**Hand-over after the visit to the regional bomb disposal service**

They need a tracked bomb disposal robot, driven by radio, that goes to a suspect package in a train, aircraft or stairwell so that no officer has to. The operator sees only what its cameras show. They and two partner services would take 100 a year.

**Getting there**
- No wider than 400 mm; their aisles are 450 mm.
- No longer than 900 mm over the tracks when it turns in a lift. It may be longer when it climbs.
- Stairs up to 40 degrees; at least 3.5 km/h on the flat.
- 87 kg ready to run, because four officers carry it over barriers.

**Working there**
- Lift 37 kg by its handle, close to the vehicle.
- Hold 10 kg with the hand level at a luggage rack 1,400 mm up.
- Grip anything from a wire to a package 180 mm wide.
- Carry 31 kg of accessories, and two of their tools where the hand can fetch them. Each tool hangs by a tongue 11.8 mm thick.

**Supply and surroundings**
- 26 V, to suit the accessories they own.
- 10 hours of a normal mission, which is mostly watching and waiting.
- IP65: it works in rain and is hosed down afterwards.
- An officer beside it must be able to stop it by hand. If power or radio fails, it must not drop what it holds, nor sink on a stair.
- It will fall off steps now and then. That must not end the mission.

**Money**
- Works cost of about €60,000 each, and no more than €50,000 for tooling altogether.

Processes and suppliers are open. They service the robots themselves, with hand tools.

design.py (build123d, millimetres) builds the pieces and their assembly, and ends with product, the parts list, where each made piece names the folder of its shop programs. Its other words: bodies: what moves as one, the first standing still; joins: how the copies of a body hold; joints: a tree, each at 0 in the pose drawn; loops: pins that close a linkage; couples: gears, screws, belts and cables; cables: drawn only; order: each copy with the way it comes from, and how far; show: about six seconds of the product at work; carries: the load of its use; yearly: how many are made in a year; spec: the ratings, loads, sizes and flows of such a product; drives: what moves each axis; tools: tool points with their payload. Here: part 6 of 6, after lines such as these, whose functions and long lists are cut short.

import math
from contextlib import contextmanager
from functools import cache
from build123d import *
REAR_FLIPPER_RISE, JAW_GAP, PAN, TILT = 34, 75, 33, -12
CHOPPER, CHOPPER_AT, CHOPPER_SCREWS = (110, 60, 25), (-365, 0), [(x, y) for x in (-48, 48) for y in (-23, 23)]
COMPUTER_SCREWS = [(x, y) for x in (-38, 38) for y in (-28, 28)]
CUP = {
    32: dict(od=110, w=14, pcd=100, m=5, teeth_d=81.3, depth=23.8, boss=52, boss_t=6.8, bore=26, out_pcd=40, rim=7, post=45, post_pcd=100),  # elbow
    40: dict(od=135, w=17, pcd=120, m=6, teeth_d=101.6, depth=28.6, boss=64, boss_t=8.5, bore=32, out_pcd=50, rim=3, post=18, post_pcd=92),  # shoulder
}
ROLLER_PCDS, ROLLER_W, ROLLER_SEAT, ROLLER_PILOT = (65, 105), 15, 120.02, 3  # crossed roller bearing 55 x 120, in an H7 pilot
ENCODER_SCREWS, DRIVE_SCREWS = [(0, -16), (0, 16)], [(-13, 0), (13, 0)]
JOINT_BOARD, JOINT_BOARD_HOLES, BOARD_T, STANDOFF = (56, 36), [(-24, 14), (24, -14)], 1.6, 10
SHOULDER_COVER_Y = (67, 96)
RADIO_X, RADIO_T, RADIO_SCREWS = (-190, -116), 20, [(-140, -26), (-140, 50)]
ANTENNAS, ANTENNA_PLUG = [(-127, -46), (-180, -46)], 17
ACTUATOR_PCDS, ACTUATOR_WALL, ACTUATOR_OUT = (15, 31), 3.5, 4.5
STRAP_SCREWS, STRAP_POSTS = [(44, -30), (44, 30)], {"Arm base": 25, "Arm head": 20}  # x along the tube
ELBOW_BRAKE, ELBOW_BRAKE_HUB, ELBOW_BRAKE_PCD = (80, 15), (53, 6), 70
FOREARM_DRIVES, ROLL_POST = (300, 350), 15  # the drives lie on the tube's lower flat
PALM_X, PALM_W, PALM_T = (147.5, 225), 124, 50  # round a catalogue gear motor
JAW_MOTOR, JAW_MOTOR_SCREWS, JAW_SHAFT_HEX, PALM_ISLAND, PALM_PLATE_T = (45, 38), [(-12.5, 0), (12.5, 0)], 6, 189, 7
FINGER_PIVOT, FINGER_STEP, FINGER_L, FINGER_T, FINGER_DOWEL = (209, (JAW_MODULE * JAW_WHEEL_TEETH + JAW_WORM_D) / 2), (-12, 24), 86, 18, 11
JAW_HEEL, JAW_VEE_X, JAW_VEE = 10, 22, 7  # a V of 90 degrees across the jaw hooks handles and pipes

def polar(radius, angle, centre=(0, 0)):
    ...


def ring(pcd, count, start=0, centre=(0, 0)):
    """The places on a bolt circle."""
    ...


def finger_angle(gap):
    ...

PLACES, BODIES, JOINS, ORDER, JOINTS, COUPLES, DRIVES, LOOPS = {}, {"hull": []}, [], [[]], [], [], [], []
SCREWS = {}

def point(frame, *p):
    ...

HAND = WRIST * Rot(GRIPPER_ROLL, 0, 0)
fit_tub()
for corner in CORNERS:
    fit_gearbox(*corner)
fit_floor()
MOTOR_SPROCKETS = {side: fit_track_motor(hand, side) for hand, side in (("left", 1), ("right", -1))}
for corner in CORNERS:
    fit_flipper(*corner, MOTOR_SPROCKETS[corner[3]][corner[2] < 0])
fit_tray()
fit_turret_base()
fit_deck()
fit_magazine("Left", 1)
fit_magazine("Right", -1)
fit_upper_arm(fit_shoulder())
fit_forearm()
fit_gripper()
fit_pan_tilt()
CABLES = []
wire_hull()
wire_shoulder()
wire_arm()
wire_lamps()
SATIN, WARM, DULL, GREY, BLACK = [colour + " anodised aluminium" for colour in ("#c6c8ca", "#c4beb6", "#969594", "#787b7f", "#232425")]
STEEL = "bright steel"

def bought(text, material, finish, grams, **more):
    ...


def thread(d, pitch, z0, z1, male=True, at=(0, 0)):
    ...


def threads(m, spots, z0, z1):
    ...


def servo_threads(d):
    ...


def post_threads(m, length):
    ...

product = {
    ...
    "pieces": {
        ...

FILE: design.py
        "Crossed roller outer ring": bought("bolted crossed roller bearing 55 x 120 x 15, sealed", "bearing steel", STEEL, 620),
        "Crossed roller inner ring": bought("bolted crossed roller bearing 55 x 120 x 15, sealed", "bearing steel", STEEL, 350, threads=threads(5, ring(ROLLER_PCDS[0], 8, 22.5), ROLLER_W, 0)),
        "Servo motor 44 case": bought("brushless servo motor 44 x 86, 24 V 120 W, 0.3 N m, with spring brake and multi-turn encoder", "aluminium", "black paint", 490, threads=servo_threads(44)),
        "Servo motor 44 shaft": bought("brushless servo motor 44 x 86, 24 V 120 W, 0.3 N m, with spring brake and multi-turn encoder", "steel", STEEL, 12),
        "Servo motor 90 case": bought("flat brushless servo motor 90 x 64, 24 V 260 W, 1.3 N m, with spring brake and multi-turn encoder", "aluminium", "black paint", 1350, threads=servo_threads(90)),
        "Servo motor 90 shaft": bought("flat brushless servo motor 90 x 64, 24 V 260 W, 1.3 N m, with spring brake and multi-turn encoder", "steel", STEEL, 12),
        "Motor pulley": bought("timing pulley HTD 5M, 14 teeth, flanged, D bore 8", "aluminium", SATIN, 12),
        "Turret belt": bought("timing belt HTD 5M, 9 wide, 335 long", "rubber", "black rubber", 11, flexible=True),
        "Shoulder belt": bought("timing belt HTD 5M, 9 wide, 375 long", "rubber", "black rubber", 13, flexible=True),
        "Wrist belt": bought("timing belt HTD 5M, 9 wide, 425 long", "rubber", "black rubber", 14, flexible=True),
        "Elbow motor stator": bought("frameless torque motor 85 x 13, bore 45, 24 V, 1.65 N m, 4.5 N m peak, Hall sensors", "copper", "copper", 350),
        "Elbow motor rotor": bought("frameless torque motor 85 x 13, bore 45, 24 V, 1.65 N m, 4.5 N m peak, Hall sensors", "steel", "blackened steel", 110),
        "Forearm motor stator": bought("frameless torque motor 60 x 10, bore 33, 24 V, 0.5 N m, Hall sensors", "copper", "copper", 130),
        "Forearm motor rotor": bought("frameless torque motor 60 x 10, bore 33, 24 V, 0.5 N m, Hall sensors", "steel", "blackened steel", 35),
        "Gripper motor stator": bought("frameless torque motor 50 x 8, bore 26, 24 V, 0.25 N m, Hall sensors", "copper", "copper", 70),
        "Gripper motor rotor": bought("frameless torque motor 50 x 8, bore 26, 24 V, 0.25 N m, Hall sensors", "steel", "blackened steel", 18),
        "Elbow brake magnet": bought("hollow spring-applied brake 2.5 N m, 24 V, bore 45", "steel", "blackened steel", 290, threads=threads(3, ring(ELBOW_BRAKE_PCD, 3, 60), ELBOW_BRAKE[1], ELBOW_BRAKE[1] - 7)),
        "Elbow brake hub": bought("hollow spring-applied brake 2.5 N m, 24 V, bore 45", "steel", STEEL, 29),
        "Forearm brake magnet": bought("hollow spring-applied brake 0.8 N m, 24 V, bore 33", "steel", "blackened steel", 130),
        "Forearm brake hub": bought("hollow spring-applied brake 0.8 N m, 24 V, bore 33", "steel", STEEL, 25),
        "Gripper brake magnet": bought("hollow spring-applied brake 0.3 N m, 24 V, bore 26", "steel", "blackened steel", 70),
        "Gripper brake hub": bought("hollow spring-applied brake 0.3 N m, 24 V, bore 26", "steel", STEEL, 14),
        "Slip ring stator": bought("capsule slip ring 12.4 mm, 12 ways, 4 A, with video pair", "PC", "black plastic", 14),
        "Slip ring rotor": bought("capsule slip ring 12.4 mm, 12 ways, 4 A, with video pair", "brass", "brass", 4),
        "Jaw motor case": bought("flat outer-rotor planetary gear motor 45 x 38, brushless, 24 V 30 W, 100 to 1, 38 rpm, 3.8 N m, 6 N m peak, with encoder and hexagon shaft", "steel", "black paint", 230, threads=threads(3, JAW_MOTOR_SCREWS, 0, -6)),
        "Jaw motor shaft": bought("flat outer-rotor planetary gear motor 45 x 38, brushless, 24 V 30 W, 100 to 1, 38 rpm, 3.8 N m, 6 N m peak, with encoder and hexagon shaft", "steel", STEEL, 10),
        "Camera actuator case": bought("sealed hollow shaft servo actuator 38 mm, IP65, 24 V, 2 N m, with drive and encoder", "aluminium", "black paint", 75, threads=threads(3, ring(ACTUATOR_PCDS[1], 3), 0, -7)),
        "Camera actuator output": bought("sealed hollow shaft servo actuator 38 mm, IP65, 24 V, 2 N m, with drive and encoder", "steel", STEEL, 35, threads=threads(3, ring(ACTUATOR_PCDS[0], 3, 90), ACTUATOR_OUT, -2)),
        "Link bush": bought("dry-running plastic bearing 6 x 8 x 4, with flange 12 x 1", "filled PA6 with solid lubricant", "dark grey plastic", 0.2),
        "Wheel dowel": {"bought": "ISO2338 4x16"},
        "Palm pin": {"bought": f"ISO2338 6x{PALM_T}"},
        "Jaw pin": {"bought": "ISO2338 6x26"},
        "Worm bush": bought("flanged sintered bush 6 x 10 x 6, flange 14 x 2", "sintered bronze", "bronze", 3),
        "Thrust washer": bought("thrust washer 8 x 16 x 1.5", "sintered bronze", "bronze", 1.5),
        "Board standoff": bought("hexagon standoff M3 x 10", "brass", "brass", 2, threads=[thread(3, 0.5, 0, STANDOFF, False)]),
        "Shoulder strap post": bought("hexagon standoff M3 x 25, male and female", "steel", STEEL, 4, threads=post_threads(3, STRAP_POSTS["Arm base"])),
        "Elbow strap post": bought("hexagon standoff M3 x 20, male and female", "steel", STEEL, 4, threads=post_threads(3, STRAP_POSTS["Arm head"])),
        "Shoulder plate post": bought("hexagon standoff M4 x 18, male and female", "steel", STEEL, 5, threads=post_threads(4, CUP[40]["post"])),
        "Elbow plate post": bought("hexagon standoff M4 x 45, male and female", "steel", STEEL, 14, threads=post_threads(4, CUP[32]["post"])),
        "Encoder post": bought("hexagon standoff M3 x 15, male and female", "steel", STEEL, 3, threads=[thread(3, 0.5, 0, -8), thread(3, 0.5, ROLL_POST, ROLL_POST - 10, False)]),
        "Servo drive": bought("servo drive 24 V, 30 A, 60 A peak, CAN, with two encoder inputs, safe torque off and brake output", "aluminium", "gold", 25, threads=threads(3, DRIVE_SCREWS, 0, 7)),
        "Contactor": bought("sealed contactor 24 V, 100 A, with mirror contact and 80 A fuse", "PBT-GF30", "black plastic", 130, threads=threads(3, DRIVE_SCREWS, 0, 7)),
        "Brake chopper": bought("brake chopper with its resistor, opens at 30 V, 250 W on a metal wall, 450 W peak, with thermal cut-out", "aluminium", "gold", 260, threads=threads(3, CHOPPER_SCREWS, 0, 7)),
        "Main computer": bought("embedded computer 24 V 25 W with CAN, inertial sensor, Ethernet switch and six-channel video encoder", "aluminium", "dark grey paint", 320, threads=threads(3, COMPUTER_SCREWS, 0, 7)),
        "Battery": bought("lithium-ion pack 26 V 20 Ah in a sealed case with handle, 40 A, 80 A peak, takes 20 A back, for use in parallel, with fuse, protection circuit and thermistor", "aluminium", "light grey paint", 3500),
        "Battery socket": bought("sealed blind-mate power socket, 60 A, M20 x 1", "PBT-GF30", "black plastic", 15, threads=[thread(20, 1, 0, -12)]),
        "Radio": bought("IP mesh radio 24 V 15 W, Ethernet", "aluminium", WARM, 300, threads=[{"male": False, "d": 6, "pitch": 0.7, "from": [x, SHOULDER_COVER_Y[0] + RADIO_T, z], "to": [x, SHOULDER_COVER_Y[0] + 12, z]} for x, z in ANTENNAS]),
        "Antenna": bought("whip antenna on a spring foot, right-angle SMA plug", "PC", "dark grey plastic", 45, threads=[{"male": True, "d": 6, "pitch": 0.7, "from": [0, -ANTENNA_PLUG, 0], "to": [0, -ANTENNA_PLUG - 6, 0]}]),
        "Lamp": bought("sealed LED lamp 24 V 5 W", "aluminium", "dark grey paint", 45),
        "Panel camera": bought("sealed panel camera 12 V with LED lamps", "aluminium", SATIN, 25),
        "Accessory socket": bought("sealed circular socket, 12 ways, M20 x 1, with screw cap", "aluminium", SATIN, 25, threads=[thread(20, 1, 0, -16)]),
        "Socket nut": bought("panel nut M20 x 1", "brass", STEEL, 6, threads=[thread(20, 1, 0, 4, False)]),
        "Stop button": bought("sealed emergency stop button 16 mm, 30 mm head, twist release, two break contacts", "PC", "red plastic", 25, threads=[thread(16, 1, 0, -12)]),
        "Main switch": bought("sealed latching push switch 16 mm, 36 V 5 A", "stainless steel", STEEL, 18, threads=[thread(16, 1, 0, -12)]),
        "Switch nut": bought("panel nut M16 x 1", "brass", STEEL, 4, threads=[thread(16, 1, 0, 4, False)]),
        "Elbow camera": bought("HD camera block 24 V 3 W, with sealed window", "aluminium", "black plastic", 170),
        "Pan camera": bought("HD zoom camera block 24 V 4 W, with sealed window", "aluminium", "black plastic", 270),
        "Bullet camera": bought("sealed bullet camera 24 V, 26 mm", "aluminium", "black plastic", 35),
        "Elbow LED ring": bought("LED ring lamp 50 mm, 24 V 2 W", "PC", "white plastic", 3),
        "Pan LED ring": bought("LED ring lamp 58 mm, 24 V 2 W", "PC", "white plastic", 4),
        "LED panel": bought("LED panel lamp 24 V 1 W", "PC", "white plastic", 2),
        # Cap screws and tension rods are of class 12.9, the others 10.9; all are zinc flake coated and set with thread locker.
        # Screws that pass into the hull or under a cover have a sealing ring under the head, which isn't drawn
        # Turret base with its apron, slew seat, motor cap, shoulder hatch, the arm's covers, spigots and clutch plates, and the camera actuators are set on a film of sealant, which isn't drawn
        **{name: {"bought": f"{kind} M{m}x{length}", "finish": "zinc steel"} for name, (kind, m, length) in SCREWS.items()},
    },
    "bodies": BODIES,
    "joins": JOINS,
    "joints": JOINTS,
    "loops": LOOPS,
    "couples": COUPLES,
    "drives": DRIVES,
    # Between the jaws' V grooves. 37 kg is its greatest lift, close in and with the hand pointing down. The controller allows 15 kg with the hand level,
    # which is the rated torque of the wrist, and less far out, where the vehicle tips first
    "tools": [{"on": "Palm-1", "at": point(HAND, FINGER_PIVOT[0] + polar(FINGER_L, finger_angle(JAW_GAP))[0] + JAW_VEE_X, 0, 0), "payload_kg": 37}],
    "carries": [{"on": ["Deck-1"], "newtons": 304}],  # 31 kg of accessories
    "cables": CABLES,
    "order": ORDER[0],
    "show": [
        {"move": {"left track motor": 360, "right track motor": 360, "front left flipper": 30, "front right flipper": 30, "pan": -30}, "seconds": 1.2},
        {"move": {"front left flipper": 0, "front right flipper": 0, "shoulder": -25, "elbow": 5, "wrist": -35, "gripper roll": 55, "jaws": 55, "tilt": -15}, "seconds": 1.5},
        {"move": {"jaws": -15}, "seconds": 0.8},
        {"move": {"shoulder": 25, "elbow": 20, "wrist": -60, "turret": 50, "forearm roll": 30, "rear left flipper": -12, "rear right flipper": -12, "pan": -10, "tilt": 20}, "seconds": 1.6},
        {"move": {name: 0 for name in ("shoulder", "elbow", "wrist", "turret", "forearm roll", "gripper roll", "jaws", "rear left flipper", "rear right flipper", "pan", "tilt")}, "seconds": 1.4},
    ],
    "spec": {"grams": 87000, "size": [400, None, None], "volts": 26, "run_hours": 10, "ip": 65},
}
